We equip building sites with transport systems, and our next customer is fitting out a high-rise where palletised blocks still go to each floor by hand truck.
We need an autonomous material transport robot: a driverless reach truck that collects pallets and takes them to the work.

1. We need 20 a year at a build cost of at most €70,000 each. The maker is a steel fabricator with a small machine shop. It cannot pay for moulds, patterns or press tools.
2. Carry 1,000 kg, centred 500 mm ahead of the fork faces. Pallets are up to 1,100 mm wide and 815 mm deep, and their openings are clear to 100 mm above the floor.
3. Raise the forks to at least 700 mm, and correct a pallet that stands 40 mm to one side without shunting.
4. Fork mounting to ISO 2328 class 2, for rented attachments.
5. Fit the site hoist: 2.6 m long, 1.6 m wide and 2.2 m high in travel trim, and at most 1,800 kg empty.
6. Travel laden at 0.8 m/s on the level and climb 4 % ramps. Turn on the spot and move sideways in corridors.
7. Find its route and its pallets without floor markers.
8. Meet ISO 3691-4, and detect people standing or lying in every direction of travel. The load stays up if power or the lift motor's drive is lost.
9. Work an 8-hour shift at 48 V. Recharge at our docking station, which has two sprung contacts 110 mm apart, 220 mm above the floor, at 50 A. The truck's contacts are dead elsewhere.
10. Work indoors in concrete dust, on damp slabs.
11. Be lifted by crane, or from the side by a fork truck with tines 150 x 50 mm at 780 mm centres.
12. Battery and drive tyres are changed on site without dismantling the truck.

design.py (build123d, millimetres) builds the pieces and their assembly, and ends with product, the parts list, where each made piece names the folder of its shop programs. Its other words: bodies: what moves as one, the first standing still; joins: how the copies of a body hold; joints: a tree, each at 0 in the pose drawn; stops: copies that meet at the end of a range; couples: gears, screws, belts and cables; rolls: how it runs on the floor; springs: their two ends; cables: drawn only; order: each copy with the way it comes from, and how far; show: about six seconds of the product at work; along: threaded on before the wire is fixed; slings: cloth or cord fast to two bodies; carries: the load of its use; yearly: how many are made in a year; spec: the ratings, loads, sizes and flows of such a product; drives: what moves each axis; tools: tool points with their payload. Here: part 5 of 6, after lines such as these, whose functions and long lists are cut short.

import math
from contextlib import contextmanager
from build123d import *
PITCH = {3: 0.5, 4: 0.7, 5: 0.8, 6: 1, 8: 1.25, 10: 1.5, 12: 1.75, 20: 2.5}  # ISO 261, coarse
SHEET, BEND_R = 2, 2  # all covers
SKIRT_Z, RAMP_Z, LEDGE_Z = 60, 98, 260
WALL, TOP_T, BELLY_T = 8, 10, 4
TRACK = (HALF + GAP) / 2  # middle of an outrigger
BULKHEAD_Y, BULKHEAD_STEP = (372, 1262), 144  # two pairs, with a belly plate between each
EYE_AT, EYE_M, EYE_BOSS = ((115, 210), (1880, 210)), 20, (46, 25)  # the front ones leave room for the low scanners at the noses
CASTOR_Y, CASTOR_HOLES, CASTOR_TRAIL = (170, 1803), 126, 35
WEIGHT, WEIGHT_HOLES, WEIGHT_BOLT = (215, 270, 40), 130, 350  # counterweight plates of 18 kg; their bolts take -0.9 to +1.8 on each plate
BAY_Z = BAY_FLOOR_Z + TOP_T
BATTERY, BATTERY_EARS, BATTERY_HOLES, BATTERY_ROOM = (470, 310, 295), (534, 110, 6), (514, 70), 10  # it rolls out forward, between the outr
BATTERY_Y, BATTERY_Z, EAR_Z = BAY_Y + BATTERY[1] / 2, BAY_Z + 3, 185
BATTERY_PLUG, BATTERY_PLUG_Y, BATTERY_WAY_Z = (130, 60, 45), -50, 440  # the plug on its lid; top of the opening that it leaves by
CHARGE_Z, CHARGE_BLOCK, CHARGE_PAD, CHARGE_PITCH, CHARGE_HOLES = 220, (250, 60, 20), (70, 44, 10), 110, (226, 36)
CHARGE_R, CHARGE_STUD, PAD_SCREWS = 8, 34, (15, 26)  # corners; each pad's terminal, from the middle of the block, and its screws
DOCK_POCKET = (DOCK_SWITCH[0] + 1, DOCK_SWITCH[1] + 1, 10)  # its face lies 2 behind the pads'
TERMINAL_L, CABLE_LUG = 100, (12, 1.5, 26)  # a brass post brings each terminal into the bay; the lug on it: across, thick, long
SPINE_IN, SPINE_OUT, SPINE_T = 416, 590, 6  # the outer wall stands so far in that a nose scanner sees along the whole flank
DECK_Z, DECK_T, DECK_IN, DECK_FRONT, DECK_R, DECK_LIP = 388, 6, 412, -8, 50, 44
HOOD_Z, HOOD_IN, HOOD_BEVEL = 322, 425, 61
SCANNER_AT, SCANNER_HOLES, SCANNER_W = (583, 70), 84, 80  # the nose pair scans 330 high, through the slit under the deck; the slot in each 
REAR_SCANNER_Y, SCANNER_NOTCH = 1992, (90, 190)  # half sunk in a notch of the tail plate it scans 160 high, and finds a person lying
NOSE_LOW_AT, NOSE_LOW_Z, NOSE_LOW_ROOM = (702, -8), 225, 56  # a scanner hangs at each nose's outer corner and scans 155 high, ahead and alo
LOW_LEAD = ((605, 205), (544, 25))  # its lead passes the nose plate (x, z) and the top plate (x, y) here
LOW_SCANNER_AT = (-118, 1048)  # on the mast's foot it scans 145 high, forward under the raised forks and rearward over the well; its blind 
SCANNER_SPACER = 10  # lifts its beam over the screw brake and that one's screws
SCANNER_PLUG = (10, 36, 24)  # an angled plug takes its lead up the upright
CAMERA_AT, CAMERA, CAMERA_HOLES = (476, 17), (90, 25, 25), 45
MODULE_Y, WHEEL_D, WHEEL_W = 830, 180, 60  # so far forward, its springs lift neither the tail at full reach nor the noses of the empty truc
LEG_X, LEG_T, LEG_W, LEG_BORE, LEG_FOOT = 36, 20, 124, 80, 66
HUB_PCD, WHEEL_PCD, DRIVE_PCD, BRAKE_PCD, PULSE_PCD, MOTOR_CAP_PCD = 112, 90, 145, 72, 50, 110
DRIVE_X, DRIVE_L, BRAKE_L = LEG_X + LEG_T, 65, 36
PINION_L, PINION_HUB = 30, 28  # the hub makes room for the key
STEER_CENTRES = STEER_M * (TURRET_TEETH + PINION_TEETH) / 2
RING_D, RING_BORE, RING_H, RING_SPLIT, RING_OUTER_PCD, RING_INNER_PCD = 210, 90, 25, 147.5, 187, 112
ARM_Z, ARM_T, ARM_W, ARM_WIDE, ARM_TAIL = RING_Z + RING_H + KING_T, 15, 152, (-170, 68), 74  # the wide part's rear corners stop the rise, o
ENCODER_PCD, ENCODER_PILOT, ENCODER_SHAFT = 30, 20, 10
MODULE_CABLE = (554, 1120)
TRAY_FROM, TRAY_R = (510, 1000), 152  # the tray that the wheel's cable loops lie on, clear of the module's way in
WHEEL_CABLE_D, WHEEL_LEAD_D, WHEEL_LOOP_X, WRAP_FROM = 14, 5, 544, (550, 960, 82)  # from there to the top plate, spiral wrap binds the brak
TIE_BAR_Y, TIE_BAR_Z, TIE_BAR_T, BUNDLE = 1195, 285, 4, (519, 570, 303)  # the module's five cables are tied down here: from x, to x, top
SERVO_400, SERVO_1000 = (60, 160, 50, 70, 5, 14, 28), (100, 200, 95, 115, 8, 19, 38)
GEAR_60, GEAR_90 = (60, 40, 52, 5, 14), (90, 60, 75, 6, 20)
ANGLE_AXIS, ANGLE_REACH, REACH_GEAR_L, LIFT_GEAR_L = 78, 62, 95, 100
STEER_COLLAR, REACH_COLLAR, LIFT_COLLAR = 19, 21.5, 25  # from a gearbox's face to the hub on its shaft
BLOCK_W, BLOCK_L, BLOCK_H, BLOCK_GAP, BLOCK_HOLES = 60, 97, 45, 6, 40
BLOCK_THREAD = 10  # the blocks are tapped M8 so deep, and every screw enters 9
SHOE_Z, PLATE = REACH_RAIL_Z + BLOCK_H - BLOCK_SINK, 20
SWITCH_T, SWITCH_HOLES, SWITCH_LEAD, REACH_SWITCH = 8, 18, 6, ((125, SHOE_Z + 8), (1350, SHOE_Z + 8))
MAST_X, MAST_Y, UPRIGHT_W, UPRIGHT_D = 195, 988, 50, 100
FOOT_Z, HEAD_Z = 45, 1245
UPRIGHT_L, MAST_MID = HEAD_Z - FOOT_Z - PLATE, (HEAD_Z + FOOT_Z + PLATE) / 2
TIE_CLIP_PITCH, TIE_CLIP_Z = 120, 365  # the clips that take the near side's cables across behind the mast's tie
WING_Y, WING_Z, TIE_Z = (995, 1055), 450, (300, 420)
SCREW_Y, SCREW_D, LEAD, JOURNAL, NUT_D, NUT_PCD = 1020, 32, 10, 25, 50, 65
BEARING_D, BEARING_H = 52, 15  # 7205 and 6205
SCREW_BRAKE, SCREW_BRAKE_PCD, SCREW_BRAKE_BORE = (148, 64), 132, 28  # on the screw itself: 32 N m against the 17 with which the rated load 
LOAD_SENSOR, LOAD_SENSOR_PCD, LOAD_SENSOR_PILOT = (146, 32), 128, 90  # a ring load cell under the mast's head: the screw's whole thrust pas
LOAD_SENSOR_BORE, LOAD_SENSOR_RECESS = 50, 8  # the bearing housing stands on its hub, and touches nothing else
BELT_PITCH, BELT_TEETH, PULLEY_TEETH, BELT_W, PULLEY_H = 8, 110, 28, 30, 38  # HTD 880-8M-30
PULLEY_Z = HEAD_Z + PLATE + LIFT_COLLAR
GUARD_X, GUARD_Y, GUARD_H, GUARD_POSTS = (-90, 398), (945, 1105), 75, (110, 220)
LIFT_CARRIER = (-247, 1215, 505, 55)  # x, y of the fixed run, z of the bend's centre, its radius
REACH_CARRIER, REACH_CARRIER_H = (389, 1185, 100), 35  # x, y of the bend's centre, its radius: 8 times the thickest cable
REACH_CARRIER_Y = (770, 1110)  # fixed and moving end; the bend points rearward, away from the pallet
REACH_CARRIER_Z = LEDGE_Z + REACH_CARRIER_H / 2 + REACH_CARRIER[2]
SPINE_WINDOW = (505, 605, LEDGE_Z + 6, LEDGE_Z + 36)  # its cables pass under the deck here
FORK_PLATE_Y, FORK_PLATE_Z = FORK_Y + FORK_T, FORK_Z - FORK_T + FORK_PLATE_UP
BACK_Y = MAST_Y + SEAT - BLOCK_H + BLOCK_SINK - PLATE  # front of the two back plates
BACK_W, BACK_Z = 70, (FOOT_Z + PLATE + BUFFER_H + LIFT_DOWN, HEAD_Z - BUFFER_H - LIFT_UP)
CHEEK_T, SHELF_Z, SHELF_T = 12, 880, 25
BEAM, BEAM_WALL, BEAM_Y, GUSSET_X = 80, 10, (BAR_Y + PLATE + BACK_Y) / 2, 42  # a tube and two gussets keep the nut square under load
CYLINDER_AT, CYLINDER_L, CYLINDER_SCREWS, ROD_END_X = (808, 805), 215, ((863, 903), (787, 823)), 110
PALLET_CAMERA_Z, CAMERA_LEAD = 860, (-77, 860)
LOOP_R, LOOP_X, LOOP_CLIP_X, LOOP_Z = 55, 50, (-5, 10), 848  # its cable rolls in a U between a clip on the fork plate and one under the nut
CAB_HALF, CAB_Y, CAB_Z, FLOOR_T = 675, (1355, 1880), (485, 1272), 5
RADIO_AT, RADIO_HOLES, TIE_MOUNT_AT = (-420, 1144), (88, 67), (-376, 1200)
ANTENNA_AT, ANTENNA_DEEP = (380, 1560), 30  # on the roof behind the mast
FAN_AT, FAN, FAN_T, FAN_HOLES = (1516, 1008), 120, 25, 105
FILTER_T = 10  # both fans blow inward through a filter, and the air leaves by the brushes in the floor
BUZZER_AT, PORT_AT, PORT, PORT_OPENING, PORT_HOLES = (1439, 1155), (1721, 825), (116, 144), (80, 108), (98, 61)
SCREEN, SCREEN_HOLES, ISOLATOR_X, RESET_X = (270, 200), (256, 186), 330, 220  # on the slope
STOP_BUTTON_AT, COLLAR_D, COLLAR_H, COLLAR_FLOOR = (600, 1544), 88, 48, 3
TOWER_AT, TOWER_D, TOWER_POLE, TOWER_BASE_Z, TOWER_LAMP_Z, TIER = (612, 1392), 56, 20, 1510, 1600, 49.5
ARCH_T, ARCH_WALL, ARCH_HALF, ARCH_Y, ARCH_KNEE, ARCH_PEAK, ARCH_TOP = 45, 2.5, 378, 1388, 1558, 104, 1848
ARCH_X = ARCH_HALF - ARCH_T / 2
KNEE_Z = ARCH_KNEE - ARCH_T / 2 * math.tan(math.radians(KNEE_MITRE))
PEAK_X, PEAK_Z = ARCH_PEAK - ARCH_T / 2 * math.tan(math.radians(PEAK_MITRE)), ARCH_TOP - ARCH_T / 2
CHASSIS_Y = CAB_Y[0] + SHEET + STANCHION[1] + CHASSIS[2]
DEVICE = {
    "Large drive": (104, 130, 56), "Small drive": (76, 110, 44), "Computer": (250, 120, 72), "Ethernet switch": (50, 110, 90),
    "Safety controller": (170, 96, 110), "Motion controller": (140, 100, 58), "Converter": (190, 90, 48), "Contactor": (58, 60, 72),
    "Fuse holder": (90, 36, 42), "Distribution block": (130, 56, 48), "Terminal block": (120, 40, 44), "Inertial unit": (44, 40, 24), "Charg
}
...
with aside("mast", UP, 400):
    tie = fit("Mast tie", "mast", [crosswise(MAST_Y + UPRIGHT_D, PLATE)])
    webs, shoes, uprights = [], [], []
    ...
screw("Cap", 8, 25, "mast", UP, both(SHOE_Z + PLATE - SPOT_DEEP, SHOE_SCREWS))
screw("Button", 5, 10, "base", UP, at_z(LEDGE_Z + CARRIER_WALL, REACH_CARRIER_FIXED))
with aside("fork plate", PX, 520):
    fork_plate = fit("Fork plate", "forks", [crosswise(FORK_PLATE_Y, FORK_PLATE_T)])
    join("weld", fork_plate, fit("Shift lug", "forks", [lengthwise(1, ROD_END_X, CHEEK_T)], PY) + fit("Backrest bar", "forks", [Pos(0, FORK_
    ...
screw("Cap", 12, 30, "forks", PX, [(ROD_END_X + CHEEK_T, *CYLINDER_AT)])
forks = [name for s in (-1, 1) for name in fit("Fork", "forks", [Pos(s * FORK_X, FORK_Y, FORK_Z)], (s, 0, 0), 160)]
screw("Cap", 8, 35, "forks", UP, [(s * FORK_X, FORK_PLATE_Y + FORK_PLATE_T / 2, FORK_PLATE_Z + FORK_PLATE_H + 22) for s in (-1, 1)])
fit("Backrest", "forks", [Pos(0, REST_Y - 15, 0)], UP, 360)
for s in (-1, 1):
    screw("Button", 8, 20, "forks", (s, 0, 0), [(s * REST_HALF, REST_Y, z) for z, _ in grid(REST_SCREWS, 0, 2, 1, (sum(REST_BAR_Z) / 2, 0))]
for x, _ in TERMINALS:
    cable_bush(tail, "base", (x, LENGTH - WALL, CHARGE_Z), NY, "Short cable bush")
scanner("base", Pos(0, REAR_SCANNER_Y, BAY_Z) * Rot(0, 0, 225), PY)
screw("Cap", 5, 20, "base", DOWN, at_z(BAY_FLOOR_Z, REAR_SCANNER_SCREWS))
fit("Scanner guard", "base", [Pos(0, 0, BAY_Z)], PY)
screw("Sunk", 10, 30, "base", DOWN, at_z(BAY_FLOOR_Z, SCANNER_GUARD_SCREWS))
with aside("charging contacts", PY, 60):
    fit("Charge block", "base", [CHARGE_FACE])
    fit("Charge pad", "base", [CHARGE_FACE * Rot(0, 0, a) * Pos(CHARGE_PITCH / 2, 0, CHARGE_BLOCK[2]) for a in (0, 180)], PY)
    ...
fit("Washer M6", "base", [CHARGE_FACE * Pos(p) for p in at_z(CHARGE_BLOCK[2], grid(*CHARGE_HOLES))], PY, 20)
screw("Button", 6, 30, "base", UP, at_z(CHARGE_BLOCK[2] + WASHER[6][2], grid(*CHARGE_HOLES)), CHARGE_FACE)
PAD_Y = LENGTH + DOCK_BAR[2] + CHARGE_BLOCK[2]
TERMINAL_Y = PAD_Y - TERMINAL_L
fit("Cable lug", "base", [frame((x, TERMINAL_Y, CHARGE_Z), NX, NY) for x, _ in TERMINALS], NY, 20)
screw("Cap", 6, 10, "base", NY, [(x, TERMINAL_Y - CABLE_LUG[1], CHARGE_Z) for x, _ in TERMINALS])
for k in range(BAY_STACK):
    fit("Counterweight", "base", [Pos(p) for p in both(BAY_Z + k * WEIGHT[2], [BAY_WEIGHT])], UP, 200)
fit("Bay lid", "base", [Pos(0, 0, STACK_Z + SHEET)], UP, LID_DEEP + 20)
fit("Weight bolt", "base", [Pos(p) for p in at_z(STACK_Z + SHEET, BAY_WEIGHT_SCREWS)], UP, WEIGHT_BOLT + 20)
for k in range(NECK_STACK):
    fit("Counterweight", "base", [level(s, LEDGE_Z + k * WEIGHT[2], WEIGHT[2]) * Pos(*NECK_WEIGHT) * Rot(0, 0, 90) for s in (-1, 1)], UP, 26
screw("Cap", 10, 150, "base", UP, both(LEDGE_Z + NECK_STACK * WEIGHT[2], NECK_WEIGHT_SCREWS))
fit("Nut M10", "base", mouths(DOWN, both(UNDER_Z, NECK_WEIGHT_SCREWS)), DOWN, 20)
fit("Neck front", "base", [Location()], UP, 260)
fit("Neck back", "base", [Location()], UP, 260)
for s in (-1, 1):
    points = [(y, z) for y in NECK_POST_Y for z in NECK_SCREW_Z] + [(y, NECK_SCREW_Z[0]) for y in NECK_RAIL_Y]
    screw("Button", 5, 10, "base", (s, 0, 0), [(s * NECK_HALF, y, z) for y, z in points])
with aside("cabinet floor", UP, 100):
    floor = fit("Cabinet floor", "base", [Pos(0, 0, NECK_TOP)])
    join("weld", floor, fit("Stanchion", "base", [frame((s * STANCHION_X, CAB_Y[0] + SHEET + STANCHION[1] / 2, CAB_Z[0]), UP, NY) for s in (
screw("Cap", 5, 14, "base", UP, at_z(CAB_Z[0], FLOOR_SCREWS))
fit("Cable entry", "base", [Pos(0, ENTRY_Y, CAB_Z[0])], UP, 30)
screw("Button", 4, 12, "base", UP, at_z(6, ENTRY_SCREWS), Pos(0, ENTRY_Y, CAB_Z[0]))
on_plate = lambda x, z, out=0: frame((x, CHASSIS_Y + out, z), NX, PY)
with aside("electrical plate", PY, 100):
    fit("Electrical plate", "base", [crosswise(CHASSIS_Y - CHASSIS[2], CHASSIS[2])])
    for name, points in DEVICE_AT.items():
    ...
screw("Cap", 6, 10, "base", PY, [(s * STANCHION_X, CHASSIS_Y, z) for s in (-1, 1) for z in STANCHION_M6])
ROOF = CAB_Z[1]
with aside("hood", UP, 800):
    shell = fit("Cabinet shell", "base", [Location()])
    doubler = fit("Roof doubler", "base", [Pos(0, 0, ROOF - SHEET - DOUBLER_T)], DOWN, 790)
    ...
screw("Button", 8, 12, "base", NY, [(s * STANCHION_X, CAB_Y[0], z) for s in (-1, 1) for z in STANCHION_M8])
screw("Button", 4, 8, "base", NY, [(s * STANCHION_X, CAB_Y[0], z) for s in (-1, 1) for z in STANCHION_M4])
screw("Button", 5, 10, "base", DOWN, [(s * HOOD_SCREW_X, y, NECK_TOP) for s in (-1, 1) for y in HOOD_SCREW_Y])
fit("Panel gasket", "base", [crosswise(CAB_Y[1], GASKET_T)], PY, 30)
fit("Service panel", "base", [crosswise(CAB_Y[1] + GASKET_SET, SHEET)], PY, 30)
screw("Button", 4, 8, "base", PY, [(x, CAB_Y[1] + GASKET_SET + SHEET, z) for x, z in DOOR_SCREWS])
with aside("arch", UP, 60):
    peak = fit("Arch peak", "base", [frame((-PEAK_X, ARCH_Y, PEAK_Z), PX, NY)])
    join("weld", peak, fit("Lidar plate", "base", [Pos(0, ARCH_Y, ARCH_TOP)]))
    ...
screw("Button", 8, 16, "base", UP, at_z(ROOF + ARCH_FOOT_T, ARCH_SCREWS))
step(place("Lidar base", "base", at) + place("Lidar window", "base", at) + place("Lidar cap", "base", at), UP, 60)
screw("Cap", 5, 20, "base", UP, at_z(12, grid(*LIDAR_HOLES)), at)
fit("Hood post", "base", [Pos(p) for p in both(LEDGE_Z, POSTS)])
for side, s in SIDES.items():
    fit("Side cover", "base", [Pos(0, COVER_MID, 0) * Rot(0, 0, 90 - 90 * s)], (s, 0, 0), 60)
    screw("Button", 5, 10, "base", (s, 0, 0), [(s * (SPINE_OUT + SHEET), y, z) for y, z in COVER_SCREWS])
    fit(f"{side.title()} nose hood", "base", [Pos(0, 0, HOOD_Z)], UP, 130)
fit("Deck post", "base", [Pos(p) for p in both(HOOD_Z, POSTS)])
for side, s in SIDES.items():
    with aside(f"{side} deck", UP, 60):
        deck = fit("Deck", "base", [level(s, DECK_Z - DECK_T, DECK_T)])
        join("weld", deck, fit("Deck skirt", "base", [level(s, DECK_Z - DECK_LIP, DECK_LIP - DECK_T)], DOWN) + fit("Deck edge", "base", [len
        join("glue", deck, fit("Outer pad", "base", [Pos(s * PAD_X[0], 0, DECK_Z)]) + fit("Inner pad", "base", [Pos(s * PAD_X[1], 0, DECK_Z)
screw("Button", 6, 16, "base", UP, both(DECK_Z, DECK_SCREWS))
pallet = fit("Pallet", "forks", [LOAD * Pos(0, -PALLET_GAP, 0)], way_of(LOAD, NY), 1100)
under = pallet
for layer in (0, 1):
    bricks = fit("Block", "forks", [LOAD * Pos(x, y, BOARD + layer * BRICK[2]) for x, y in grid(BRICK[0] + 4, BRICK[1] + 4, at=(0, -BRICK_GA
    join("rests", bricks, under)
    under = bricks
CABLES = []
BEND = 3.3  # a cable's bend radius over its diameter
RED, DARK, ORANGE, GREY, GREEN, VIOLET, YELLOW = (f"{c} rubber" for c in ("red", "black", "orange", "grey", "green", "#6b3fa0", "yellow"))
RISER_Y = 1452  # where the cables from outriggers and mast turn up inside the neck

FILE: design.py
def cable(d, finish, *way):
    """A cable along straight runs with round bends. way lists the corners, (x, y, z) or with a radius, and the body from which on they lie on it."""
    body, stations = "base", []
    for item in way:
        if isinstance(item, str):
            body = item
        else:
            stations.append((body, Vector(*tuple(item)[:3]), item[3] if len(tuple(item)) > 3 else BEND * d))
    ways = [(b[1] - a[1]).normalized() for a, b in zip(stations, stations[1:])]
    through = [(*stations[0][:2], ways[0])]
    for (body, corner, radius), a, b in zip(stations[1:], ways, ways[1:]):
        half = math.radians(a.get_angle(b)) / 2
        lead = radius * math.tan(half)
        crown = [(body, corner + (b - a).normalized() * radius * (1 / math.cos(half) - 1), (a + b).normalized())] if half > 0.4 else []
        through += [(body, corner - a * lead, a), *crown, (body, corner + b * lead, b)]
    through.append((*stations[-1][:2], ways[-1]))
    through = [p for k, p in enumerate(through) if k == 0 or (p[1] - through[k - 1][1]).length > 1]
    CABLES.append({"d": d, "finish": finish, "through": [[body, [round(v, 2) for v in at], [round(v, 3) for v in to]] for body, at, to in through]})


def plug(name, pin, copy=0):
    """A device's plugs are counted toward +x."""
    (w, h, d), (x, z) = DEVICE[name], DEVICE_AT[name][copy]
    return (x + w / PLUGS[name] * (pin - (PLUGS[name] - 1) / 2), CHASSIS_Y + d, z + PLUG_UP - h / 2)


def board(name):
    return tuple((on_plate(*PCB_AT, PCB_STANDOFF) * Pos(*PCB_PLUGS[name], PCB[2] + HEADER_H)).position)


def lay(d, finish, way, end, layer, lane=None):
    """A cable to a plug in the cabinet. It is laid at layer from the electrical plate, and runs across at the height lane."""
    way = way if isinstance(way, list) else [way]
    (x0, _, z0), (x1, _, z1), y = way[-1], end, CHASSIS_Y + layer
    turns = [(x0, y, z0)] if z0 > CAB_Z[0] else []
    for corner in ((x0, y, lane or z1), (x1, y, lane or z1)):
        if all(math.dist(corner, other) > 2 * BEND * d for other in turns + [(x1, y, z1)]):
            turns.append(corner)
    cable(d, finish, *way, *turns, (x1, y, z1), end)


def under_slope(x, *depths):
    return [tuple((slope * Pos(-x, 0, -depth)).position) for depth in depths]


def post(k):
    """A lead rises from the battery's plug."""
    x, y = BATTERY_LEADS[k]
    return [(x, BATTERY_Y + BATTERY_PLUG_Y + y, BATTERY_Z + BATTERY[2] + BATTERY_PLUG[2] + up) for up in (0, 35)]


def from_tail(x, y, z, rise_y, over_z):
    """Forward between the counterweights, up behind the battery and over it."""
    return [(x, y, z), (x, rise_y, z), (x, rise_y, over_z)]


def outrigger(s, d, lane, x, z):
    """From behind the wheel module, through the neck's tunnel at lane."""
    floor = LEDGE_Z + d / 2 + 0.5
    return [(s * x, 1235, z), (s * lane, 1345, floor), (s * lane, RISER_Y, floor)]


def wheel_loop(s, start, lead=0):
    """From the turret in a slack loop, which lies on its tray, to the hole in the top plate: the motor cable, or the first or second lead that is bound to it. The wrap is left out"""
    beside = lead and WHEEL_CABLE_D / 2 + (lead - 0.5) * WHEEL_LEAD_D
    x, back, y, tray = s * (WHEEL_LOOP_X + beside), BULKHEAD_Y[1] - 20, MODULE_CABLE[1], SKIRT_Z + BELLY_T + WHEEL_CABLE_D / 2 + 0.5
    bound = [(s * (WRAP_FROM[0] + beside), *WRAP_FROM[1:])] if lead else []
    loop = [(x, v, z, BEND * WHEEL_CABLE_D) for v, z in ((TRAY_FROM[1] + 30, tray), (back, tray), (back, 190), (y, 190), (y, 296))]
    return [f"{'far' if s > 0 else 'near'} turret", start, *bound, "base", *loop]


def arm_bow(s, start, x, d):
    """From the swing arm in a slack S under the deck, to the tie bar at x."""
    (x0, y0, _), end = start[-1], TIE_BAR_Y - 25
    third = (end - y0) / 3
    return [f"{'far' if s > 0 else 'near'} arm", *start, "base", (x0, y0 + third, DECK_Z - 25), (x0, end - third, LEDGE_Z + d / 2), (s * x, end, 296)]


def reach_run(dx, power, lane):
    """From lane over the far wings into the reach carrier, dx from its middle, outside its shelf (power) or inside; then through the spine and back under the deck."""
    out = SHELF_OUT + (8.5 if power else -5)
    x, y, r, z = REACH_CARRIER[0] + dx, REACH_CARRIER[1], REACH_CARRIER[2] + out, REACH_CARRIER_Z
    turn, window, back, tunnel, high = WING_Y[1] - 25 - dx, sum(SPINE_WINDOW[:2]) / 2 + dx + (-18 if power else 18), 565 - dx, 444 - dx, 340 if power else 356
    on_mast = [(lane, turn, OVER_WING), (x, turn, z + r), (x, REACH_CARRIER_Y[1] - 8, z + r)]
    under_deck = [(x, window, z - r), (442, window, z - r + 3 * power), (back, window, z - r + 6), (back, MODULE_Y - 120, high), (back, 1250, high), (tunnel, 1325, high - 16)]
    return on_mast + ["base", (x, y + r, z + r, r), (x, y + r, z - r, r), (x, REACH_CARRIER_Y[0] - 5, z - r)] + under_deck + [(tunnel, RISER_Y + 16 * (not power), high - 16)]


def across(x, lane, out, up):
    """From x through the clips behind the mast's tie, out and up from their middle, and up beside the far wing."""
    aside_by, off = clip_axis("Cable clip 18")
    y, z = MAST_Y + UPRIGHT_D + PLATE + off + out, TIE_CLIP_Z + aside_by + up
    return [(x, y, z), (lane, y, z), (lane, y, OVER_WING)]


def down_upright(y, run):
    """Down the near upright at y, and out over the mast's tie to the run across."""
    x, behind, _ = run[0]
    return [(x, y, TIE_Z[1] + 48), (x, behind, TIE_Z[1] + 8), *run]


def lift_run(x, leave_z, run):
    """From the lift carriage through its carrier, and down the near upright to the run across."""
    _, y, z, r = LIFT_CARRIER
    top = HEAD_Z + 35
    return [(x, y - 2 * r, ARM_LANE), "mast", (x, y - 2 * r, z - r, r), (x, y, z - r, r), (x, y, top, r / 2), (x, y - r, top, r / 2), (x, y - r, 1190),
            (run[0][0], CLIP_Y, leave_z), *down_upright(CLIP_Y, run)]


CLIP_X, CLIP_Y = MAST_X - clip_axis("Cable clip")[0], MAST_Y + UPRIGHT_D + clip_axis("Cable clip")[1]
OVER_TIE, ARM_LANE = TIE_Z[1] + 25, BACK_Z[1] + 22
OVER_WING = WING_Z + 55
# the drives' plugs: supply, bus in, bus out, two inputs, motor
SUPPLY, BUS_IN, BUS_OUT, FIRST, SECOND, MOTOR = range(6)
TRACTION, STEERING = {"near": ("Large drive", 0), "far": ("Large drive", 1)}, {"near": ("Small drive", 0), "far": ("Small drive", 1)}
LIFTING, REACHING, SHIFTING = ("Large drive", 2), ("Small drive", 3), ("Small drive", 2)


def drive_plug(drive, pin):
    return plug(drive[0], pin, drive[1])


# 48 V: battery, isolator, fuse, two contactors in series, distribution block, drives
x, y, z = post(3)[0]
cable(12, RED, (x, y, z), (x, y, 530), (x, 1655, 530), (ISOLATOR_X + ISOLATOR_POSTS / 2, 1655, 530), *under_slope(ISOLATOR_X + ISOLATOR_POSTS / 2, 168, ISOLATOR_DEEP))
lay(12, RED, under_slope(ISOLATOR_X - ISOLATOR_POSTS / 2, ISOLATOR_DEEP, 115), plug("Fuse holder", 2), 85, 1030)
lay(12, RED, plug("Fuse holder", 0), plug("Contactor", 0), 115, 865)
lay(12, RED, plug("Contactor", 2), plug("Contactor", 2, 1), 115, 685)
lay(12, RED, plug("Contactor", 0, 1), plug("Distribution block", 7), 115, 685)
lay(12, DARK, post(0), plug("Distribution block", 4), 90)
lay(12, DARK, plug("Distribution block", 2), drive_plug(TRACTION["near"], SUPPLY), 100, 670)
lay(12, DARK, plug("Distribution block", 9), drive_plug(TRACTION["far"], SUPPLY), 130)
lay(12, DARK, plug("Distribution block", 8), drive_plug(LIFTING, SUPPLY), 100)
lay(8, DARK, plug("Distribution block", 1), drive_plug(STEERING["near"], SUPPLY), 75, 655)
lay(8, DARK, plug("Distribution block", 6), drive_plug(STEERING["far"], SUPPLY), 80, 715)
lay(8, DARK, plug("Distribution block", 5), drive_plug(REACHING, SUPPLY), 75)
lay(8, DARK, plug("Distribution block", 3), drive_plug(SHIFTING, SUPPLY), 75, 640)

# charging: minus straight to the battery's plug, plus through its fuse and contactor
y, z = TERMINAL_Y - 4, CHARGE_Z + CABLE_LUG[2]
leads = [[(x, y, z), *from_tail(x, y, z + 40, 1722, post(1)[1][2])] for x, _ in TERMINALS]
cable(10, DARK, *leads[0], *post(1)[::-1])
lay(10, RED, leads[1][:-1] + [(CHARGE_STUD, 1722, 445), (CHARGE_STUD, CHASSIS_Y + 150, 445)], plug("Charge fuse", 2), 150, 880)
lay(10, RED, plug("Charge fuse", 0), plug("Contactor", 0, 2), 110)
lay(10, RED, post(2), plug("Contactor", 2, 2), 145, 700)
lay(4, YELLOW, plug("Charge fuse", 1), plug("Safety controller", 16), 145, 985)  # the pads' sense lead

# 24 V: the converter is fed ahead of the contactors, so the controls stay on after a stop
lay(5, RED, plug("Fuse holder", 1), plug("Converter", 0), 70, 820)
lay(5, DARK, plug("Distribution block", 0), plug("Converter", 1), 100)
lay(8, GREY, plug("Converter", 2), plug("Terminal block", 0), 75)
lay(6, GREY, plug("Terminal block", 1), plug("Computer", 6), 95, 782)
lay(5, GREY, plug("Terminal block", 2), plug("Ethernet switch", 3), 110, 805)
lay(5, GREY, plug("Terminal block", 3), plug("Safety controller", 2), 130, 782)
lay(5, GREY, plug("Terminal block", 4), plug("Motion controller", 1), 90, 820)
lay(5, GREY, plug("Terminal block", 5), board("supply"), 65, 835)

# bus: CANopen, 24 V for logic and brakes, and the two safe-torque-off channels, from drive to drive
lay(6, VIOLET, plug("Motion controller", 2), plug("Safety controller", 10), 130)
lay(6, VIOLET, plug("Safety controller", 3), drive_plug(TRACTION["near"], BUS_IN), 135)
lay(6, VIOLET, drive_plug(TRACTION["near"], BUS_OUT), drive_plug(STEERING["near"], BUS_IN), 125)
lay(6, VIOLET, drive_plug(STEERING["near"], BUS_OUT), drive_plug(SHIFTING, BUS_IN), 90)
lay(6, VIOLET, drive_plug(SHIFTING, BUS_OUT), drive_plug(REACHING, BUS_IN), 90)
lay(6, VIOLET, drive_plug(REACHING, BUS_OUT), drive_plug(STEERING["far"], BUS_IN), 90)
lay(6, VIOLET, drive_plug(STEERING["far"], BUS_OUT), drive_plug(LIFTING, BUS_IN), 80, 535)
lay(6, VIOLET, drive_plug(LIFTING, BUS_OUT), drive_plug(TRACTION["far"], BUS_IN), 80, 535)
lay(5, VIOLET, plug("Motion controller", 3), plug("Inertial unit", 0), 90)
lay(5, VIOLET, plug("Motion controller", 5), board("bus"), 75)
lay(5, VIOLET, post(4), plug("Motion controller", 4), 75, 790)

# Ethernet, with 24 V on the ports of radio, screen and lidar
lay(6, GREEN, plug("Computer", 7), plug("Ethernet switch", 2), 130)
lay(6, GREEN, plug("Motion controller", 0), plug("Ethernet switch", 5), 110, 865)
lay(6, GREEN, (RADIO_AT[0], CAB_Y[0] + SHEET + 30, RADIO_AT[1]), plug("Ethernet switch", 0), 110, 955)
x, y = ANTENNA_AT
cable(5, DARK, (x, y, ROOF - ANTENNA_DEEP), (x, y, RADIO_AT[1] + 60), (RADIO_AT[0] + 30, y, RADIO_AT[1] + 60), (RADIO_AT[0] + 30, y, RADIO_AT[1]), (RADIO_AT[0] + 30, CAB_Y[0] + SHEET + 30, RADIO_AT[1]))  # coaxial
lay(6, GREEN, under_slope(0, 40, 70), plug("Ethernet switch", 4), 110, 1000)
lidar_lead = [(0, ARCH_Y, LIDAR_Z), (0, ARCH_Y, PEAK_Z), (-PEAK_X, ARCH_Y, PEAK_Z), (-ARCH_X, ARCH_Y, KNEE_Z), (-ARCH_X, ARCH_Y, ROOF - 20)]
lay(6, GREEN, lidar_lead + [(x, CAB_Y[0] + SHEET + 17.5, TIE_MOUNT_AT[1]) for x in (-ARCH_X, -405)], plug("Ethernet switch", 1), 110, 970)

# stop circuit
lay(5, YELLOW, (-STOP_BUTTON_AT[0], STOP_BUTTON_AT[1] + ESTOP_BLOCK_L / 2, ROOF + COLLAR_FLOOR + 8 - ESTOP_DEEP), plug("Safety controller", 0), 180)
lay(5, YELLOW, (STOP_BUTTON_AT[0], STOP_BUTTON_AT[1] + ESTOP_BLOCK_L / 2, ROOF + COLLAR_FLOOR + 8 - ESTOP_DEEP), plug("Safety controller", 9), 180)
lay(4, YELLOW, under_slope(RESET_X, 45, 70), plug("Safety controller", 8), 125, 955)
lay(5, YELLOW, plug("Safety controller", 7), plug("Contactor", 1), 130)
lay(5, YELLOW, plug("Safety controller", 6), plug("Contactor", 1, 1), 130, 955)
SCANNER_TAIL, SCANNER_Z = 53, LEDGE_Z + 13
lay(7, YELLOW, from_tail(0, REAR_SCANNER_Y - SCANNER_W / 2, BAY_Z + 13, 1712, 420) + [(0, CHASSIS_Y + 135, 420)], plug("Safety controller", 4), 135, 500)
lay(4, YELLOW, from_tail(0, PAD_Y - DOCK_POCKET[2], CHARGE_Z, 1732, 432) + [(0, CHASSIS_Y + 150, 432)], plug("Safety controller", 11), 150, 520)
lay(5, YELLOW, plug("Safety controller", 15), plug("Contactor", 1, 2), 160, 850)

# lamps, fans and buzzer
lay(4, GREY, [(x - CAB_HALF, *BUZZER_AT) for x in (40, 62)], board("buzzer"), 70, 1015)
for side, s, tower, fan in (("near", -1, (50, 1150), (190, None)), ("far", 1, (40, 1030), (190, 955))):
    lay(6, GREY, [(s * TOWER_AT[0], TOWER_AT[1], z) for z in (TOWER_BASE_Z, ROOF - 70)], board(f"{side} tower"), *tower)
    lay(4, GREY, (s * (CAB_HALF - SHEET - FILTER_T - FAN_T / 2), FAN_AT[0] + FAN / 2, FAN_AT[1]), board(f"{side} fan"), *fan)

# outriggers: layer and lane of the traction motor, its brake and encoder, the steering motor and encoder, the scanner and the camera
for side, s, layers in (("near", -1, ((105, 340), (75, 340), (80, 340), (90, 385), (65, 385), (135, 790), (90, None))), ("far", 1, ((105, 340), (80, 385), (75, 340), (90, 490), (65, 460), (135, 565), (105, 820)))):
    point = lambda at, local: tuple((at * Pos(local)).position)
    lay(WHEEL_CABLE_D, ORANGE, wheel_loop(s, point(DRIVE_AT[side], DRIVE_PLUG)) + outrigger(s, WHEEL_CABLE_D, 506, WHEEL_LOOP_X, 296), drive_plug(TRACTION[side], MOTOR), *layers[0])
    lay(WHEEL_LEAD_D, GREY, wheel_loop(s, point(DRIVE_AT[side], (0, CAP_GLAND[0], 5 - DRIVE_L - CAP_GLAND[1])), 1) + outrigger(s, WHEEL_LEAD_D, 520, 558, 296), drive_plug(TRACTION[side], FIRST), *layers[1])
    lay(WHEEL_LEAD_D, GREEN, wheel_loop(s, point(DRIVE_AT[side], (0, CAP_GLAND[0], -5 - DRIVE_L - CAP_GLAND[1])), 2) + outrigger(s, WHEEL_LEAD_D, 528, 567, 296), drive_plug(TRACTION[side], SECOND), *layers[2])
    x, y, z = point(STEER_AT[side], servo_plug(SERVO_400))
    lay(8, ORANGE, arm_bow(s, [(x, y, z), (s * 538, y, z)], 532, 8) + outrigger(s, 8, 479, 532, 296), drive_plug(STEERING[side], MOTOR), *layers[3])
    x, y, z = s * TRACK, MODULE_Y + STEER_CENTRES, ARM_Z + ARM_T + 42
    lay(6, GREEN, arm_bow(s, [(x, y, z), (x, y, z + 35), (s * 512, y, z + 35)], 523, 6) + outrigger(s, 6, 466, 523, 296), drive_plug(STEERING[side], FIRST), *layers[4])
    x, y = SCANNER_AT
    lead = [(s * x, y + SCANNER_TAIL, SCANNER_Z), (s * x, y + 90, SCANNER_Z), (s * 579, y + 200, LEDGE_Z + 4)]
    lay(7, YELLOW, lead + outrigger(s, 7, 546, 579, LEDGE_Z + 4), plug("Safety controller", 3 + 2 * s), *layers[5])
    (u, v), (a, low), (b, c), high = NOSE_LOW_AT, *LOW_LEAD, LEDGE_Z + 18  # from the low scanner to the one above it
    cable(5, YELLOW, *[(s * p, q, h) for p, q, h in ((u - SCANNER_TAIL, v, low), (a, v, low), (a, c + 12, low), (b, c, low), (b, c, high), (x - 28, y - 28, high))])
    x, y = CAMERA_AT
    lead = [(s * (x + 34), y + CAMERA[1] / 2, SCANNER_Z), (s * (x + 34), y + 40, SCANNER_Z), (s * 537, y + 85, LEDGE_Z + 3)]
    lay(5, DARK, lead + outrigger(s, 5, 491, 526, LEDGE_Z + 3), plug("Computer", 2 + s * 2), *layers[6])
(front, z), (rear, _) = REACH_SWITCH
z += SWITCH_LEAD
lead = [(-SPINE_IN, front, z), (-437, front, z), (-437, 430, z), (-573, 540, LEDGE_Z + 2.5)]
lay(4, GREY, lead + outrigger(-1, 4, 536, 573, LEDGE_Z + 2.5), drive_plug(REACHING, FIRST), 60, 490)
lay(4, GREY, [(-SPINE_IN, rear, z), (-437, rear, z), (-437, rear, 300), (-437, RISER_Y, 300)], drive_plug(REACHING, SECOND), 60, 460)

# mast and carriage, through the two carriers: all are chain cables, and lie side by side
x, y, z = point(LIFT_SERVO_AT, servo_plug(SERVO_1000))
lead = [(x, y, z), (x, y + 50, z), (x, y + 50, 905), (CLIP_X, CLIP_Y, 905), (CLIP_X, CLIP_Y, 590), (300, CLIP_Y, 590)]
lay(12, ORANGE, ["mast"] + lead + reach_run(9.5, True, 300), drive_plug(LIFTING, MOTOR), 100, 385)
x, y, z = point(REACH_SERVO_AT, servo_plug(SERVO_400))
gap, high = LIFT_CARRIER[1] - LIFT_CARRIER[3], MAST_MID - 35  # it passes between the lift carrier's two runs, above the highest place of its bend
aside_by, off = clip_axis("Cable clip 8")
down_x, down_y = -MAST_X - aside_by, MAST_Y + UPRIGHT_D + off
lead = [(x, y, z), (x + 28, y, z), (x + 28, gap, high), (down_x, gap, high), (down_x, down_y, high), *down_upright(down_y, across(down_x, 258, 3.4, 3.6))]
lay(8, ORANGE, ["mast"] + lead + reach_run(-2.5, True, 258), drive_plug(REACHING, MOTOR), 75, 460)
behind, over = BACK_Y + 18, SHELF_Z + SHELF_T + BEAM + 25  # the carriage's two cables go up behind the nut beam
lead = [(-125, CYLINDER_AT[0] + 102, CYLINDER_AT[1]), (-125, behind, CYLINDER_AT[1]), (-125, behind, over), (-125, 881, over), (-125, 881, ARM_LANE), (-244, 881, ARM_LANE)]
lay(7, ORANGE, ["carriage"] + lead + lift_run(-244, 1120, across(3 - CLIP_X, 267, -4.1, 3.4)) + reach_run(-12, True, 267), drive_plug(SHIFTING, MOTOR), 85, 450)
x, z = CAMERA_LEAD

front, back, apex, under = FORK_PLATE_Y - CAMERA[1] / 2, LOOP_Y + 2 * LOOP_R, LOOP_X + LOOP_R, SHELF_Z - LOOP_OFF
lead = ["forks", (-CAMERA[0] / 2, front, z), (x, front, z), (x, LOOP_Y + 26, z), (LOOP_CLIP_X[0] - 16, LOOP_Y, LOOP_Z)]
lead += ["carriage", (apex, LOOP_Y, LOOP_Z, LOOP_R), (apex, back, under, LOOP_R)]  # the U rolls 25 each way for the side shift's 50
lead += [(-40, back, under), (-112, back, 858), (-112, behind, 858), (-112, behind, over), (-112, 866, over), (-112, 866, ARM_LANE), (-253, 866, ARM_LANE)]
lay(6, GREEN, lead + lift_run(-253, 1100, across(-3.5 - CLIP_X, 276, -4.1, -3.4)) + reach_run(13.5, False, 276), plug("Computer", 3), 90, 595)
x, y, z = LOW_SCANNER_AT[0] - (SCANNER_W + SCANNER_PLUG[0]) / 2, LOW_SCANNER_AT[1], TIE_Z[0] - 20  # its lead rises on its blind side
run = across(x, 286, 3.4, -4)
lead = [(x, y, FOOT_Z + PLATE + SCANNER_SPACER + 2 + SCANNER_PLUG[2]), (x, y, z), (x, run[0][1], z), *run]
lay(7, YELLOW, ["mast"] + lead + reach_run(6.5, False, 286), plug("Safety controller", 12), 140, 470)
(x, y), z = circle(SCREW_BRAKE[0], 1, 45, (0, SCREW_Y))[0], FOOT_Z + PLATE + 35
lead = [(x, y, z), (x + 10, y + 10, z), (154, y + 10, z), (154, y + 10, OVER_TIE), (154, 1141, OVER_TIE), (251, 1141, OVER_TIE)]
lay(5, GREY, ["mast"] + lead + reach_run(0, False, 251), plug("Safety controller", 13), 148, 455)
x, y, z = LOAD_SENSOR[0] / 2, MAST_Y + UPRIGHT_D - 16, HEAD_Z - LOAD_SENSOR[1] / 2
lead = [(x, SCREW_Y, z), (x + 25, SCREW_Y, z), (166, y, z), (166, y, OVER_TIE + 8), (166, 1134, OVER_TIE + 8), (245, 1134, OVER_TIE + 8)]
lay(4, YELLOW, ["mast"] + lead + reach_run(-5, False, 245), plug("Safety controller", 14), 125, 465)
for at, pin, x, turn, lane, dx, layers in zip(LIFT_SWITCHES, (FIRST, SECOND), (166, 160), (1122, 1128), (233, 239), (-14, -9.5), ((75, 445), (70, 415))):
    _, y, z = point(at, (0, 12, 4))
    lead = [(166, y, z), (x, y + 36, z), (x, y + 36, OVER_TIE), (x, turn, OVER_TIE), (lane, turn, OVER_TIE)]
    lay(4, GREY, ["mast"] + lead + reach_run(dx, False, lane), drive_plug(LIFTING, pin), *layers)


# ---------------------------------------------------------------- the product
def made(material, finish):
    return {"material": material, "finish": finish}


def bought(what, material=None, finish=None, grams=None, **more):
    return {"bought": what, **({"material": material, "finish": finish, "grams": grams} if material else {}), **more}


def male(d, z0, z1, pitch=None):
    return [{"male": True, "d": d, "pitch": pitch or PITCH[d], "from": [0, 0, z0], "to": [0, 0, z1]}]


def female(d, depth, way, points, pitch=None):
    return [{"male": False, "d": d, "pitch": pitch or PITCH[d], "from": list(p), "to": list(Vector(p) - Vector(way) * depth)} for p in points]


def standoff_threads(m, length):
    return male(m, 0, -m - 2) + female(m, 2 * m + 2, UP, [(0, 0, length)])


def nose_threads(gear):
    return female(gear[3], 14, UP, at_z(0, circle(gear[2], 4, 45)))


S355, S235, DC01, C45 = "structural steel S355", "mild steel S235", "steel DC01", "steel C45"
WHITE, BLACK = "#e9e9e6 paint", "#1c1d20 paint"
PANEL_THREAD = male(22, 0, -16, 1.5)
CAMERA_THREADS = female(4, 8, DOWN, at_z(0, grid(CAMERA_HOLES, 0, 2, 1))) + female(4, 8, PY, [(x, CAMERA[1] / 2, CAMERA[2] / 2) for x, _ in grid(CAMERA_HOLES, 0, 2, 1)])
SLEWING = "bolted crossed roller bearing 90 x 210 x 25, sealed on both sides, static 76.8 kN"
FOOT_BEARING = "deep groove ball bearing 6205-2RS, 25 x 52 x 15, sealed"
SCREW_BRAKE_NAME = "spring-applied brake 32 N m, 24 V 40 W, bore 28, 148 x 64, with flange and dust ring"
THRUST = "angular contact ball bearing 7205 B, 25 x 52 x 15, sealed"
BALLSCREW = "ball screw and nut 32 x 10, thread 1110 long, 47.1 kN"
SERVO_A = "servo motor 48 V 400 W, 1.27 N m, 60 flange, with brake and multi-turn safety encoder"
SERVO_B = "servo motor 48 V 1000 W, 3.2 N m, 100 flange, with 5 N m brake and multi-turn safety encoder"
SERVO_C = "flat servo motor 48 V 1300 W, 3.8 N m at 3300 rpm, with rear shaft, IP65"
ANGLE_GEAR = "right-angle planetary gearbox 60, 40:1, 32 N m, output on taper rollers for 3.2 kN"
REACH_GEAR = "planetary gearbox 60, 64:1, 40 N m, output on taper rollers for 3.2 kN"
LIFT_GEAR = "planetary gearbox 90, 10:1, 60 N m"
HUB_GEAR = "planetary wheel hub gearbox 31:1, 260 N m, with taper roller bearings and lip seal"
DRIVE_WHEEL = "drive wheel 180 x 60, polyurethane on cast iron, 900 kg"
BRAKE = "spring-applied brake 4 N m, 24 V 20 W, bore 14, 87 x 36"
ENCODER = "absolute multi-turn encoder 24 V, CANopen Safety, IP67, 38 mm, shaft 10"
CYLINDER = "electric servo cylinder 48 V 200 W, 3 kN, stroke 100, with brake and absolute encoder"
CASTOR = "twin-wheel swivel castor 160 x 50, crowned polyurethane on cast iron, 1300 kg"
SCANNER = "safety laser scanner 24 V 6 W, 270 degrees, PL d, with a port for a second one"
LIDAR = "3D lidar 24 V 18 W, 32 channels, Ethernet"
TOWER = "light tower 24 V 5 W, four tiers, on a pole"
ISOLATOR = "battery isolator switch 48 V 200 A, lockable, 22 mm hole"
STOP_BUTTON = "emergency stop button 22 mm, 40 mm head, twist release, 2 NC"
BATTERY_NAME = "lithium iron phosphate battery 48 V 150 Ah in a steel tray with folding handle and lifting eyes, with BMS, protection, 200 A fuse, 63 A charge fuse, thermistors and keyed plug"

MADE = {
    "Side plate": made(S355, WHITE),
    "Inner plate": made(S355, WHITE),
    "Nose plate": made(S355, WHITE),
    "Tail plate": made(S355, WHITE),
    "Dock bar": made(S235, WHITE),
    "Scanner guard": made(S235, WHITE),
    "Scanner roof": made(S235, WHITE),
    "Bulkhead": made(S355, WHITE),
    "Belly plate": made(S235, WHITE),
    "Cable tray": made(S235, WHITE),
    "Pivot bracket": made(S355, WHITE),
    "Skid rib": made(S235, WHITE),
    "Eye boss": made(S235, WHITE),
    "Top plate": made(S355, WHITE),
    "Bay wall": made(S355, WHITE),
    "Bay floor": made(S355, WHITE),
    "Battery runner": made(S235, WHITE),
    "Bay lid": made(DC01, WHITE),
    "Counterweight": made(S235, "dark grey paint"),
    "Charge block": made("acetal (POM)", "black plastic"),
    "Charge pad": made("copper", "copper"),
    "Inner spine": made(S235, WHITE),
    "Outer spine": made(S235, WHITE),
    "Deck bearer": made(S235, WHITE),
    "Tie bar": made(S235, WHITE),
    "Spring bridge": made(S355, WHITE),
    "Deck": made(S235, WHITE),
    "Deck skirt": made(DC01, WHITE),
    "Deck edge": made(DC01, WHITE),
    "Outer pad": made("rubber NR", "black rubber"),
    "Inner pad": made("rubber NR", "black rubber"),
    "Side cover": made(DC01, WHITE),
    "Far nose hood": made(DC01, WHITE),
    "Near nose hood": made(DC01, WHITE),
    "Drive leg": made(S355, "zinc steel"),
    "Turret": made(C45, "blackened steel"),
    "King flange": made(C45, "blackened steel"),
    "Swing plate": made(S355, "zinc steel"),
    "Stop post": made(C45, "zinc steel"),
    "Pivot boss": made(S235, "zinc steel"),
    "Pivot lug": made(S235, "zinc steel"),
    "Pivot pin": made(C45, "bright steel"),
    "Spring rod": made(C45, "zinc steel"),
    "Rod head": made(S355, "zinc steel"),
    "Wheel spring": made("spring steel", "blue paint"),
    "Steering pinion": made("alloy steel 42CrMo4", "blackened steel"),
    "Reach pinion": made("alloy steel 42CrMo4", "blackened steel"),
    "Encoder gear": made("acetal (POM)", "white plastic"),
    "End washer": made(S235, "zinc steel"),
    "Rail bed": made(S235, WHITE),
    "Rack bed": made(S235, WHITE),
    "Rack": made(C45, "blackened steel"),
    "End stop": made(S235, BLACK),
    "Near shoe": made(S355, BLACK),
    "Far shoe": made(S355, BLACK),
    "Carrier post": made(S235, BLACK),
    "Shoe web": made(S355, BLACK),
    "Nip guard": made(S235, BLACK),
    "Wing": made(S355, BLACK),
    "Upright": made(S355, BLACK),
    "Mast tie": made(S355, BLACK),
    "Mast foot": made(S355, BLACK),
    "Mast head": made(S355, BLACK),
    "Bearing housing": made(C45, "blackened steel"),
    "Bearing cap": made(S235, "zinc steel"),
    "Motor slide": made(S235, "zinc steel"),
    "Jack block": made(S235, "zinc steel"),
    "Belt guard": made(DC01, BLACK),
    "Back plate": made(S355, BLACK),
    "Cheek": made(S355, BLACK),
    "Cross bar": made(S355, BLACK),
    "Nut shelf": made(S355, BLACK),
    "Nut beam": made(S355, BLACK),
    "Nut gusset": made(S355, BLACK),
    "Carrier arm": made(S235, BLACK),
    "Fork plate": made(S355, BLACK),
    "Shift lug": made(S355, BLACK),
    "Backrest bar": made(S235, BLACK),
    "Backrest": made(S235, BLACK),
    "Neck post": made(S235, WHITE),
    "Neck rail": made(S235, WHITE),
    "Neck front": made(DC01, WHITE),
    "Neck back": made(DC01, WHITE),
    "Cabinet floor": made(S235, WHITE),
    "Stanchion": made(S235, WHITE),
    "Electrical plate": made("galvanised steel DX51D", "zinc steel"),
    "Cabinet shell": made(DC01, WHITE),
    "Near cabinet side": made(DC01, WHITE),
    "Far cabinet side": made(DC01, WHITE),
    "Port cover": made(DC01, WHITE),
    "Port frame": made(S235, WHITE),
    "Cabinet back": made(S235, WHITE),
    "Service panel": made(DC01, WHITE),
    "Panel gasket": made("rubber EPDM", "black rubber"),
    "Roof doubler": made(S235, WHITE),
    "Hood foot": made(S235, WHITE),
    "Arch leg": made(S235, WHITE),
    "Arch rafter": made(S235, WHITE),
    "Arch peak": made(S235, WHITE),
    "Arch foot": made(S235, WHITE),
    "Lidar plate": made(S235, WHITE),
    "Scanner spacer": made(S235, "zinc steel"),
    "Interface board": made("FR4", "green"),
}
BOUGHT = {
    "Eye bolt": bought("rotating eye bolt M20, grade 8, 2000 kg in any direction, zinc flake coated", "steel", "zinc steel", 450, threads=male(EYE_M, 0, -30)),
    "Buffer": bought("rubber buffer 20 x 17 with M6 stud", "steel and rubber", "black rubber", 12, threads=male(6, 0, -10)),
    "Pivot bush": bought("sintered bronze flanged bush 20 x 25 x 23", "sintered bronze", "bronze", 32),
    "Dowel": bought("ISO2338 10x24"),
    "Stop pin": bought("hardened dowel pin ISO8734 10 m6 x 50", "hardened steel", "ground steel", 31),
    "Washer M5": bought("ISO7089 M5"),
    "Washer M6": bought("ISO7089 M6"),
    "Cable bush": bought("ribbed push-in cable bush for a 26 mm hole", "PA6", "black plastic", 2),
    "Big cable bush": bought("ribbed push-in cable bush for a 50 mm hole", "PA6", "black plastic", 4),
    "Short cable bush": bought("ribbed push-in cable bush for a 26 mm hole, 8 long", "PA6", "black plastic", 1),
    "Key 5x25": bought("parallel key DIN6885 A 5 x 5 x 25", "steel", "bright steel", 5),
    "Key 6x28": bought("parallel key DIN6885 A 6 x 6 x 28", "steel", "bright steel", 8),
    "Key 8x28": bought("parallel key DIN6885 A 8 x 7 x 28", "steel", "bright steel", 12),
    "Nut M4": bought("ISO4032 M4"),
    "Nut M10": bought("ISO4032 M10"),
    "Weight bolt": bought("hexagon bolt DIN931 M10 x 350, 8.8, zinc-plated", "steel", "zinc steel", 225, threads=male(10, 45 - WEIGHT_BOLT, -WEIGHT_BOLT)),
    "Cable tie": bought("cable tie 4.8 x 200", "PA6", "black plastic", 1),
    "Lock nut": bought("self-locking shaft nut KM5, M25 x 1.5", "steel", "bright steel", 25, threads=female(JOURNAL, 7, UP, [(0, 0, 7)], 1.5)),
    "Circlip": bought("external circlip DIN471 25 x 1.2", "spring steel", "blackened steel", 2, flexible=True),
    "Hood post": bought("hexagon standoff M6 x 60, male and female", "steel", "zinc steel", 62, threads=standoff_threads(6, HOOD_Z - SHEET - LEDGE_Z)),
    "Deck post": bought("hexagon standoff M6 x 60, male and female", "steel", "blackened steel", 66, threads=standoff_threads(6, DECK_Z - DECK_T - HOOD_Z)),
    "Guard post": bought("hexagon standoff M6 x 75, male and female", "steel", "zinc steel", 80, threads=standoff_threads(6, GUARD_H)),
    "Board standoff": bought("hexagon standoff M3 x 10, male and female", "brass", "brass", 2, threads=standoff_threads(3, PCB_STANDOFF)),
    "Terminal post": bought("hexagon standoff M6 x 100, male and female, brass", "brass", "brass", 72, threads=standoff_threads(6, TERMINAL_L)),
    "Cable lug": bought("tubular cable lug 10 mm2, M6, tinned", "copper", "tin", 5),
    "Track roller": bought("stud-type track roller KR 26, M10 x 1, sealed", "bearing steel", "ground steel", 59, threads=male(10, 0, -22, 1)),
    "Slewing outer ring": bought(SLEWING, "bearing steel", "ground steel", 3041),
    "Slewing inner ring": bought(SLEWING, "bearing steel", "ground steel", 1859, threads=female(8, RING_H, UP, at_z(RING_H, circle(RING_INNER_PCD, 12, 15)))),
    "Foot bearing inner ring": bought(FOOT_BEARING, "bearing steel", "ground steel", 45),
    "Foot bearing outer ring": bought(FOOT_BEARING, "bearing steel", "ground steel", 85),
    "Thrust bearing inner ring": bought(THRUST, "bearing steel", "ground steel", 50),
    "Thrust bearing outer ring": bought(THRUST, "bearing steel", "ground steel", 80),
    "Reach rail": bought("profile rail 30, 1420 long, black chrome", "bearing steel", "blackened steel", 6350),
    "Lift rail": bought("profile rail 30, 1160 long", "bearing steel", "ground steel", 5190),
    "Shift rail": bought("profile rail 30, 460 long", "bearing steel", "ground steel", 2060),
    "Rail block": bought("profile rail carriage 30, standard, 38.7 kN", "bearing steel", "grey steel", 880, threads=female(8, BLOCK_THREAD, UP, at_z(BLOCK_H, grid(BLOCK_HOLES, BLOCK_HOLES)))),
    "Ball screw": bought(BALLSCREW, "bearing steel", "bright steel", 7600, threads=male(SCREW_D, SCREW_START, HEAD_Z, LEAD) + male(JOURNAL, HEAD_Z + 2 * BEARING_H - 2, PULLEY_Z, 1.5) + female(5, 14, UP, [(0, 0, SCREW_TOP)])),
    "Ball nut": bought(BALLSCREW, "bearing steel", "grey steel", 950, threads=female(SCREW_D, 90, UP, [(0, 0, 78)], LEAD)),
    "Screw brake": bought(SCREW_BRAKE_NAME, "steel", "zinc steel", 4930),
    "Screw brake disc": bought(SCREW_BRAKE_NAME, "steel", "dark grey paint", 415),
    "Load sensor": bought("ring load cell 20 kN, safe to 40 kN, 146 x 32, bore 50, 24 V, two channels 4-20 mA, IP67", "steel", "bright steel", 3100, threads=female(6, 14, UP, at_z(-LOAD_SENSOR_RECESS, HOUSING_SCREWS))),
    "Pulley": bought("timing pulley HTD 8M, 28 teeth, 30 mm belt, bore 20, keyway", "steel", "bright steel", 1000),
    "Belt": bought("timing belt round-tooth 8 mm, 30 wide, endless, 880 long, 110 teeth", "rubber", "black rubber", 126, flexible=True),
    "Servo 400": bought(SERVO_A, "aluminium", BLACK, 1400),
    "Servo 400 rotor": bought(SERVO_A, "steel", "bright steel", 450),
    "Servo 1000": bought(SERVO_B, "aluminium", BLACK, 4400),
    "Servo 1000 rotor": bought(SERVO_B, "steel", "bright steel", 1600),
    "Angle gearbox": bought(ANGLE_GEAR, "aluminium", "aluminium", 1400, threads=nose_threads(GEAR_60) + female(5, 16, PY, [(x, ANGLE_REACH, z - ANGLE_AXIS) for x, z in circle(SERVO_400[3], 4, 45)])),
    "Angle gearbox output": bought(ANGLE_GEAR, "steel", "bright steel", 450, threads=female(5, 14, UP, [(0, 0, STEER_COLLAR + PINION_L - 0.5)])),
    "Angle gearbox input": bought(ANGLE_GEAR, "steel", "bright steel", 110),
    "Reach gearbox": bought(REACH_GEAR, "aluminium", "aluminium", 800, threads=nose_threads(GEAR_60) + female(5, 16, DOWN, at_z(-REACH_GEAR_L, circle(SERVO_400[3], 4, 45)))),
    "Reach gearbox output": bought(REACH_GEAR, "steel", "bright steel", 380, threads=female(5, 14, UP, [(0, 0, REACH_COLLAR + PINION_L - 0.5)])),
    "Reach gearbox input": bought(REACH_GEAR, "steel", "bright steel", 110),
    "Lift gearbox": bought(LIFT_GEAR, "aluminium", "aluminium", 2200, threads=nose_threads(GEAR_90) + female(8, 16, DOWN, at_z(-LIFT_GEAR_L, circle(SERVO_1000[3], 4, 45)))),
    "Lift gearbox output": bought(LIFT_GEAR, "steel", "bright steel", 900, threads=female(5, 14, UP, [(0, 0, LIFT_COLLAR + PULLEY_H - 0.5)])),
    "Lift gearbox input": bought(LIFT_GEAR, "steel", "bright steel", 200),
    "Hub gearbox": bought(HUB_GEAR, "steel", "grey steel", 2900, threads=female(8, 12, UP, at_z(LEG_X, HUB_SCREWS))),
    "Hub gearbox output": bought(HUB_GEAR, "steel", "grey steel", 2800, threads=female(8, 13.5, DOWN, at_z(HUB_FACE, circle(WHEEL_PCD, 6)))),
    "Hub gearbox input": bought(HUB_GEAR, "steel", "bright steel", 300),
    "Wheel centre": bought(DRIVE_WHEEL, "cast iron", "dark grey paint", 2550),
    "Drive tyre": bought(DRIVE_WHEEL, "polyurethane", "#b5482a rubber", 560),
    "Drive motor": bought(SERVO_C, "aluminium", BLACK, 3100, threads=female(4, 11, DOWN, at_z(-DRIVE_L, circle(BRAKE_PCD, 3) + circle(MOTOR_CAP_PCD, 3, 270)))),
    "Drive motor rotor": bought(SERVO_C, "steel", "bright steel", 1300),
    "Brake": bought(BRAKE, "steel", "zinc steel", 820, threads=female(3, 8, UP, at_z(BRAKE_L, circle(PULSE_PCD, 2, 90)))),
    "Brake disc": bought(BRAKE, "steel", "dark grey paint", 80),
    "Pulse encoder": bought("safety encoder kit 5 V, 1024 periods, sine and cosine, PL d, for an 8 mm shaft", "PC", "black plastic", 25),
    "Motor cap": bought("rear cap for the flat servo motor, IP65, with O-ring and twin cable gland", "aluminium", BLACK, 190),
    "Angle encoder": bought(ENCODER, "aluminium", "aluminium", 110, threads=female(3, 8, UP, at_z(0, circle(ENCODER_PCD, 3, 270)))),
    "Encoder shaft": bought(ENCODER, "steel", "bright steel", 35),
    "Shift cylinder": bought(CYLINDER, "aluminium", BLACK, 3200, threads=female(8, 14, NX, [(CYLINDER_X, y, z) for y, z in CYLINDER_HOLES])),
    "Shift rod": bought(CYLINDER, "steel", "chrome", 450, threads=female(12, 24, UP, [(0, 0, ROD_END_X)])),
    "Castor plate": bought(CASTOR, "steel", BLACK, 4700, threads=female(10, 16, UP, at_z(0, grid(CASTOR_HOLES, CASTOR_HOLES)))),
    "Castor body": bought(CASTOR, "ductile iron", BLACK, 7000),
    "Castor wheel": bought(CASTOR, "cast iron", BLACK, 2900),
    "Castor tyre": bought(CASTOR, "polyurethane", "#9a9892 rubber", 350),
    "Fork": bought("forged fork ISO 2328 class 2A, 100 x 35 x 1070, 750 kg at 500 mm, ordered with its blade set up 2 degrees", "alloy steel 42CrMo4", "#6f7378 paint", 38000),
    "Lift carrier": bought("cable carrier 26 x 40, R55, 33 links with end brackets", "PA6", "black plastic", 750, flexible=True),
    "Reach carrier": bought("cable carrier 35 x 40, R100, 18 links with shelf and end brackets", "PA6", "black plastic", 650, flexible=True),
    "Scanner base": bought(SCANNER, "aluminium", "yellow paint", 450, threads=female(5, 12, DOWN, at_z(0, grid(0, SCANNER_HOLES, 1, 2)))),
    "Scanner head": bought(SCANNER, "PC", "black plastic", 350),
    "Scanner plug": bought(SCANNER, "PA6", "black plastic", 15),
    "Depth camera": bought("stereo depth camera 5 V 3.5 W, USB 3", "aluminium", "black plastic", 75, threads=CAMERA_THREADS),
    "Pallet camera": bought("stereo depth camera 7 W, Gigabit Ethernet with PoE, IP65", "aluminium", "black plastic", 130, threads=CAMERA_THREADS),
    "Lidar base": bought(LIDAR, "aluminium", "aluminium", 480),
    "Lidar window": bought(LIDAR, "PC", "black plastic", 160),
    "Lidar cap": bought(LIDAR, "aluminium", "aluminium", 110),
    "Tower pole": bought(TOWER, "aluminium", "aluminium", 130, threads=male(TOWER_POLE, 0, -22, 1.5)),
    "Tower body": bought(TOWER, "ABS", "black plastic", 200),
    "Tower lens": bought(TOWER, "PC", "white plastic", 40),
    "Tower nut": bought("panel nut M20 x 1.5", "steel", "zinc steel", 20, threads=female(TOWER_POLE, 8, UP, [(0, 0, 8)], 1.5)),
    "Stop collar": bought("guard collar for a 22 mm emergency stop, 88 across", "PA6", "yellow plastic", 45),
    "Stop button": bought(STOP_BUTTON, "PA6", "black plastic", 14, threads=male(22, -0.5, -13, 1.5)),
    "Stop button nut": bought(STOP_BUTTON, "PA6", "grey plastic", 4, threads=female(22, 6, UP, [(0, 0, -2)], 1.5)),
    "Stop button contacts": bought(STOP_BUTTON, "PA6", "grey plastic", 28),
    "Stop button head": bought(STOP_BUTTON, "PA6", "red plastic", 14),
    "Reset button": bought("push button 22 mm, blue, 1 NO, 24 V", "PA6", "blue plastic", 40, threads=PANEL_THREAD),
    "Buzzer": bought("panel buzzer 22 mm, 24 V 0.5 W", "PA6", "black plastic", 25, threads=PANEL_THREAD),
    "Isolator": bought(ISOLATOR, "PA6", "black plastic", 260, threads=male(22, 0, 12, 1.5)),
    "Isolator handle": bought(ISOLATOR, "PA6", "red plastic", 60, threads=female(22, 14, DOWN, [(0, 0, 0)], 1.5)),
    "Cable clip": bought("nylon P-clip 13 mm, 12 wide, M5, black", "PA6", "black plastic", 1.4),
    "Cable clip 6": bought("nylon P-clip 6 mm, 10 wide, M4, black", "PA6", "black plastic", 0.65),
    "Cable clip 8": bought("nylon P-clip 8 mm, 10 wide, M4, black", "PA6", "black plastic", 0.75),
    "Cable clip 18": bought("nylon P-clip 18 mm, 12 wide, M5, black", "PA6", "black plastic", 1.8),
    "Panel nut": bought("panel nut M22 x 1.5", "PA6", "grey plastic", 4, threads=female(22, 6, UP, [(0, 0, 6)], 1.5)),
    "Screen": bought("touch panel 10 inch, 24 V 12 W, IP65 front with gasket", "PC", "black plastic", 1100),
    "Fan": bought("axial fan 120 x 120 x 25, 24 V 4 W, 135 m3/h", "PBT", "grey plastic", 160),
    "Fan guard": bought("wire finger guard for 120 mm fans, holes 105 apart", "steel", "steel", 45),
    "Fan filter": bought("filter cassette for 120 mm fans, G3 mat, IP54", "ABS", "black plastic", 30),
    "Cable entry": bought("brush cable entry for a cabinet's floor, 1130 x 125", "aluminium", "aluminium", 560),
    "Antenna": bought("Wi-Fi puck antenna 2.4 and 5 GHz, IP67, for a 22 mm hole", "ASA", "black plastic", 70, threads=PANEL_THREAD),
    "Radio": bought("Wi-Fi client bridge 24 V 6 W", "ABS", "grey plastic", 260, threads=female(4, 10, DOWN, at_z(0, grid(*RADIO_HOLES)))),
    "Tie mount": bought("cable tie mount with M4 insert", "PA6", "black plastic", 4, threads=female(4, 8, DOWN, [(0, 0, 0)])),
    "End switch": bought("inductive proximity switch 24 V, NC, flat, senses 8 mm", "PBT", "orange plastic", 20),
    "Dock switch": bought("coded RFID safety switch 24 V, PL e, two monitored NO outputs, reads its own tag at 10 mm, IP67", "PBT", "yellow plastic", 45),
    "Battery": bought(BATTERY_NAME, "steel", "#e9e9e6 paint", 64000, threads=[t for x, y in ROLLERS for t in female(10, 24, (math.copysign(1, x), 0, 0), [(math.copysign(ROLLER_FACE, x), y, ROLLER_Z)], 1)]),
    "Battery plug": bought(BATTERY_NAME, "PA6", "blue plastic", 350),
    "Large drive": bought("servo drive 48 V, 35 A rated, 100 A peak, CANopen Safety, safe torque off, safe speed and position, brake output", "aluminium", BLACK, 900),
    "Small drive": bought("servo drive 48 V, 12 A rated, 36 A peak, CANopen Safety, safe torque off, safe speed and position, brake output", "aluminium", BLACK, 450),
    "Computer": bought("fanless industrial computer with GPU and a PoE port, 24 V 60 W", "aluminium", "aluminium", 2800),
    "Ethernet switch": bought("industrial Ethernet switch 24 V 6 W, feeds 24 V to its ports", "aluminium", "#3a5f8a paint", 450),
    "Safety controller": bought("safety controller 24 V 8 W, PL e, with CANopen Safety, analogue inputs and relay outputs", "PC", "yellow plastic", 850),
    "Motion controller": bought("vehicle motion controller 24 V 10 W, CANopen master", "aluminium", "dark grey paint", 700),
    "Converter": bought("DC-DC converter 48 V to 24 V, 500 W", "aluminium", "aluminium", 1150),
    "Contactor": bought("DC contactor 48 V 200 A, coil 24 V 4 W, with precharge and mirror contact", "PA6", "black plastic", 450),
    "Fuse holder": bought("fuse holder with ANL fuse 150 A 80 V and a 20 A branch fuse", "PA6", "dark grey plastic", 140),
    "Charge fuse": bought("fuse holder with fuse 63 A 80 V and a 1 A branch fuse", "PA6", "dark grey plastic", 90),
    "Distribution block": bought("two-pole distribution block 48 V 250 A with branch fuses", "PA6", "grey plastic", 480),
    "Terminal block": bought("fused terminal block 24 V 30 A", "PA6", "grey plastic", 220),
    "Inertial unit": bought("inertial measurement unit 24 V 1 W, CAN", "aluminium", "orange paint", 70),
    "Pallet": bought("timber pallet 1100 x 815", "pine", "pine", 14000, prop=True),
    "Block": bought("aerated concrete block 530 x 326 x 245", "aerated concrete", "#e4e3e6 paint", 22000, prop=True),
}

def copies(name, piece):
    return [at * piece for at in AT[name]]


if __name__ == "__main__":
    assembly = Compound(children=[
        *copies("Side plate", make_side_plate()),  # Side plate
        *copies("Inner plate", make_inner_plate()),  # Inner plate
        *copies("Nose plate", make_nose_plate()),  # Nose plate
        *copies("Tail plate", make_tail_plate()),  # Tail plate
        *copies("Dock bar", make_dock_bar()),  # Dock bar
        *copies("Scanner guard", make_scanner_guard()),  # Scanner guard
        *copies("Scanner roof", make_scanner_roof()),  # Scanner roof
        *copies("Bulkhead", make_bulkhead()),  # Bulkhead
        *copies("Belly plate", make_belly_plate()),  # Belly plate
        *copies("Cable tray", make_cable_tray()),  # Cable tray
        *copies("Pivot bracket", make_pivot_bracket()),  # Pivot bracket
        *copies("Skid rib", make_skid_rib()),  # Skid rib
        *copies("Eye boss", make_eye_boss()),  # Eye boss
        *copies("Top plate", make_top_plate()),  # Top plate
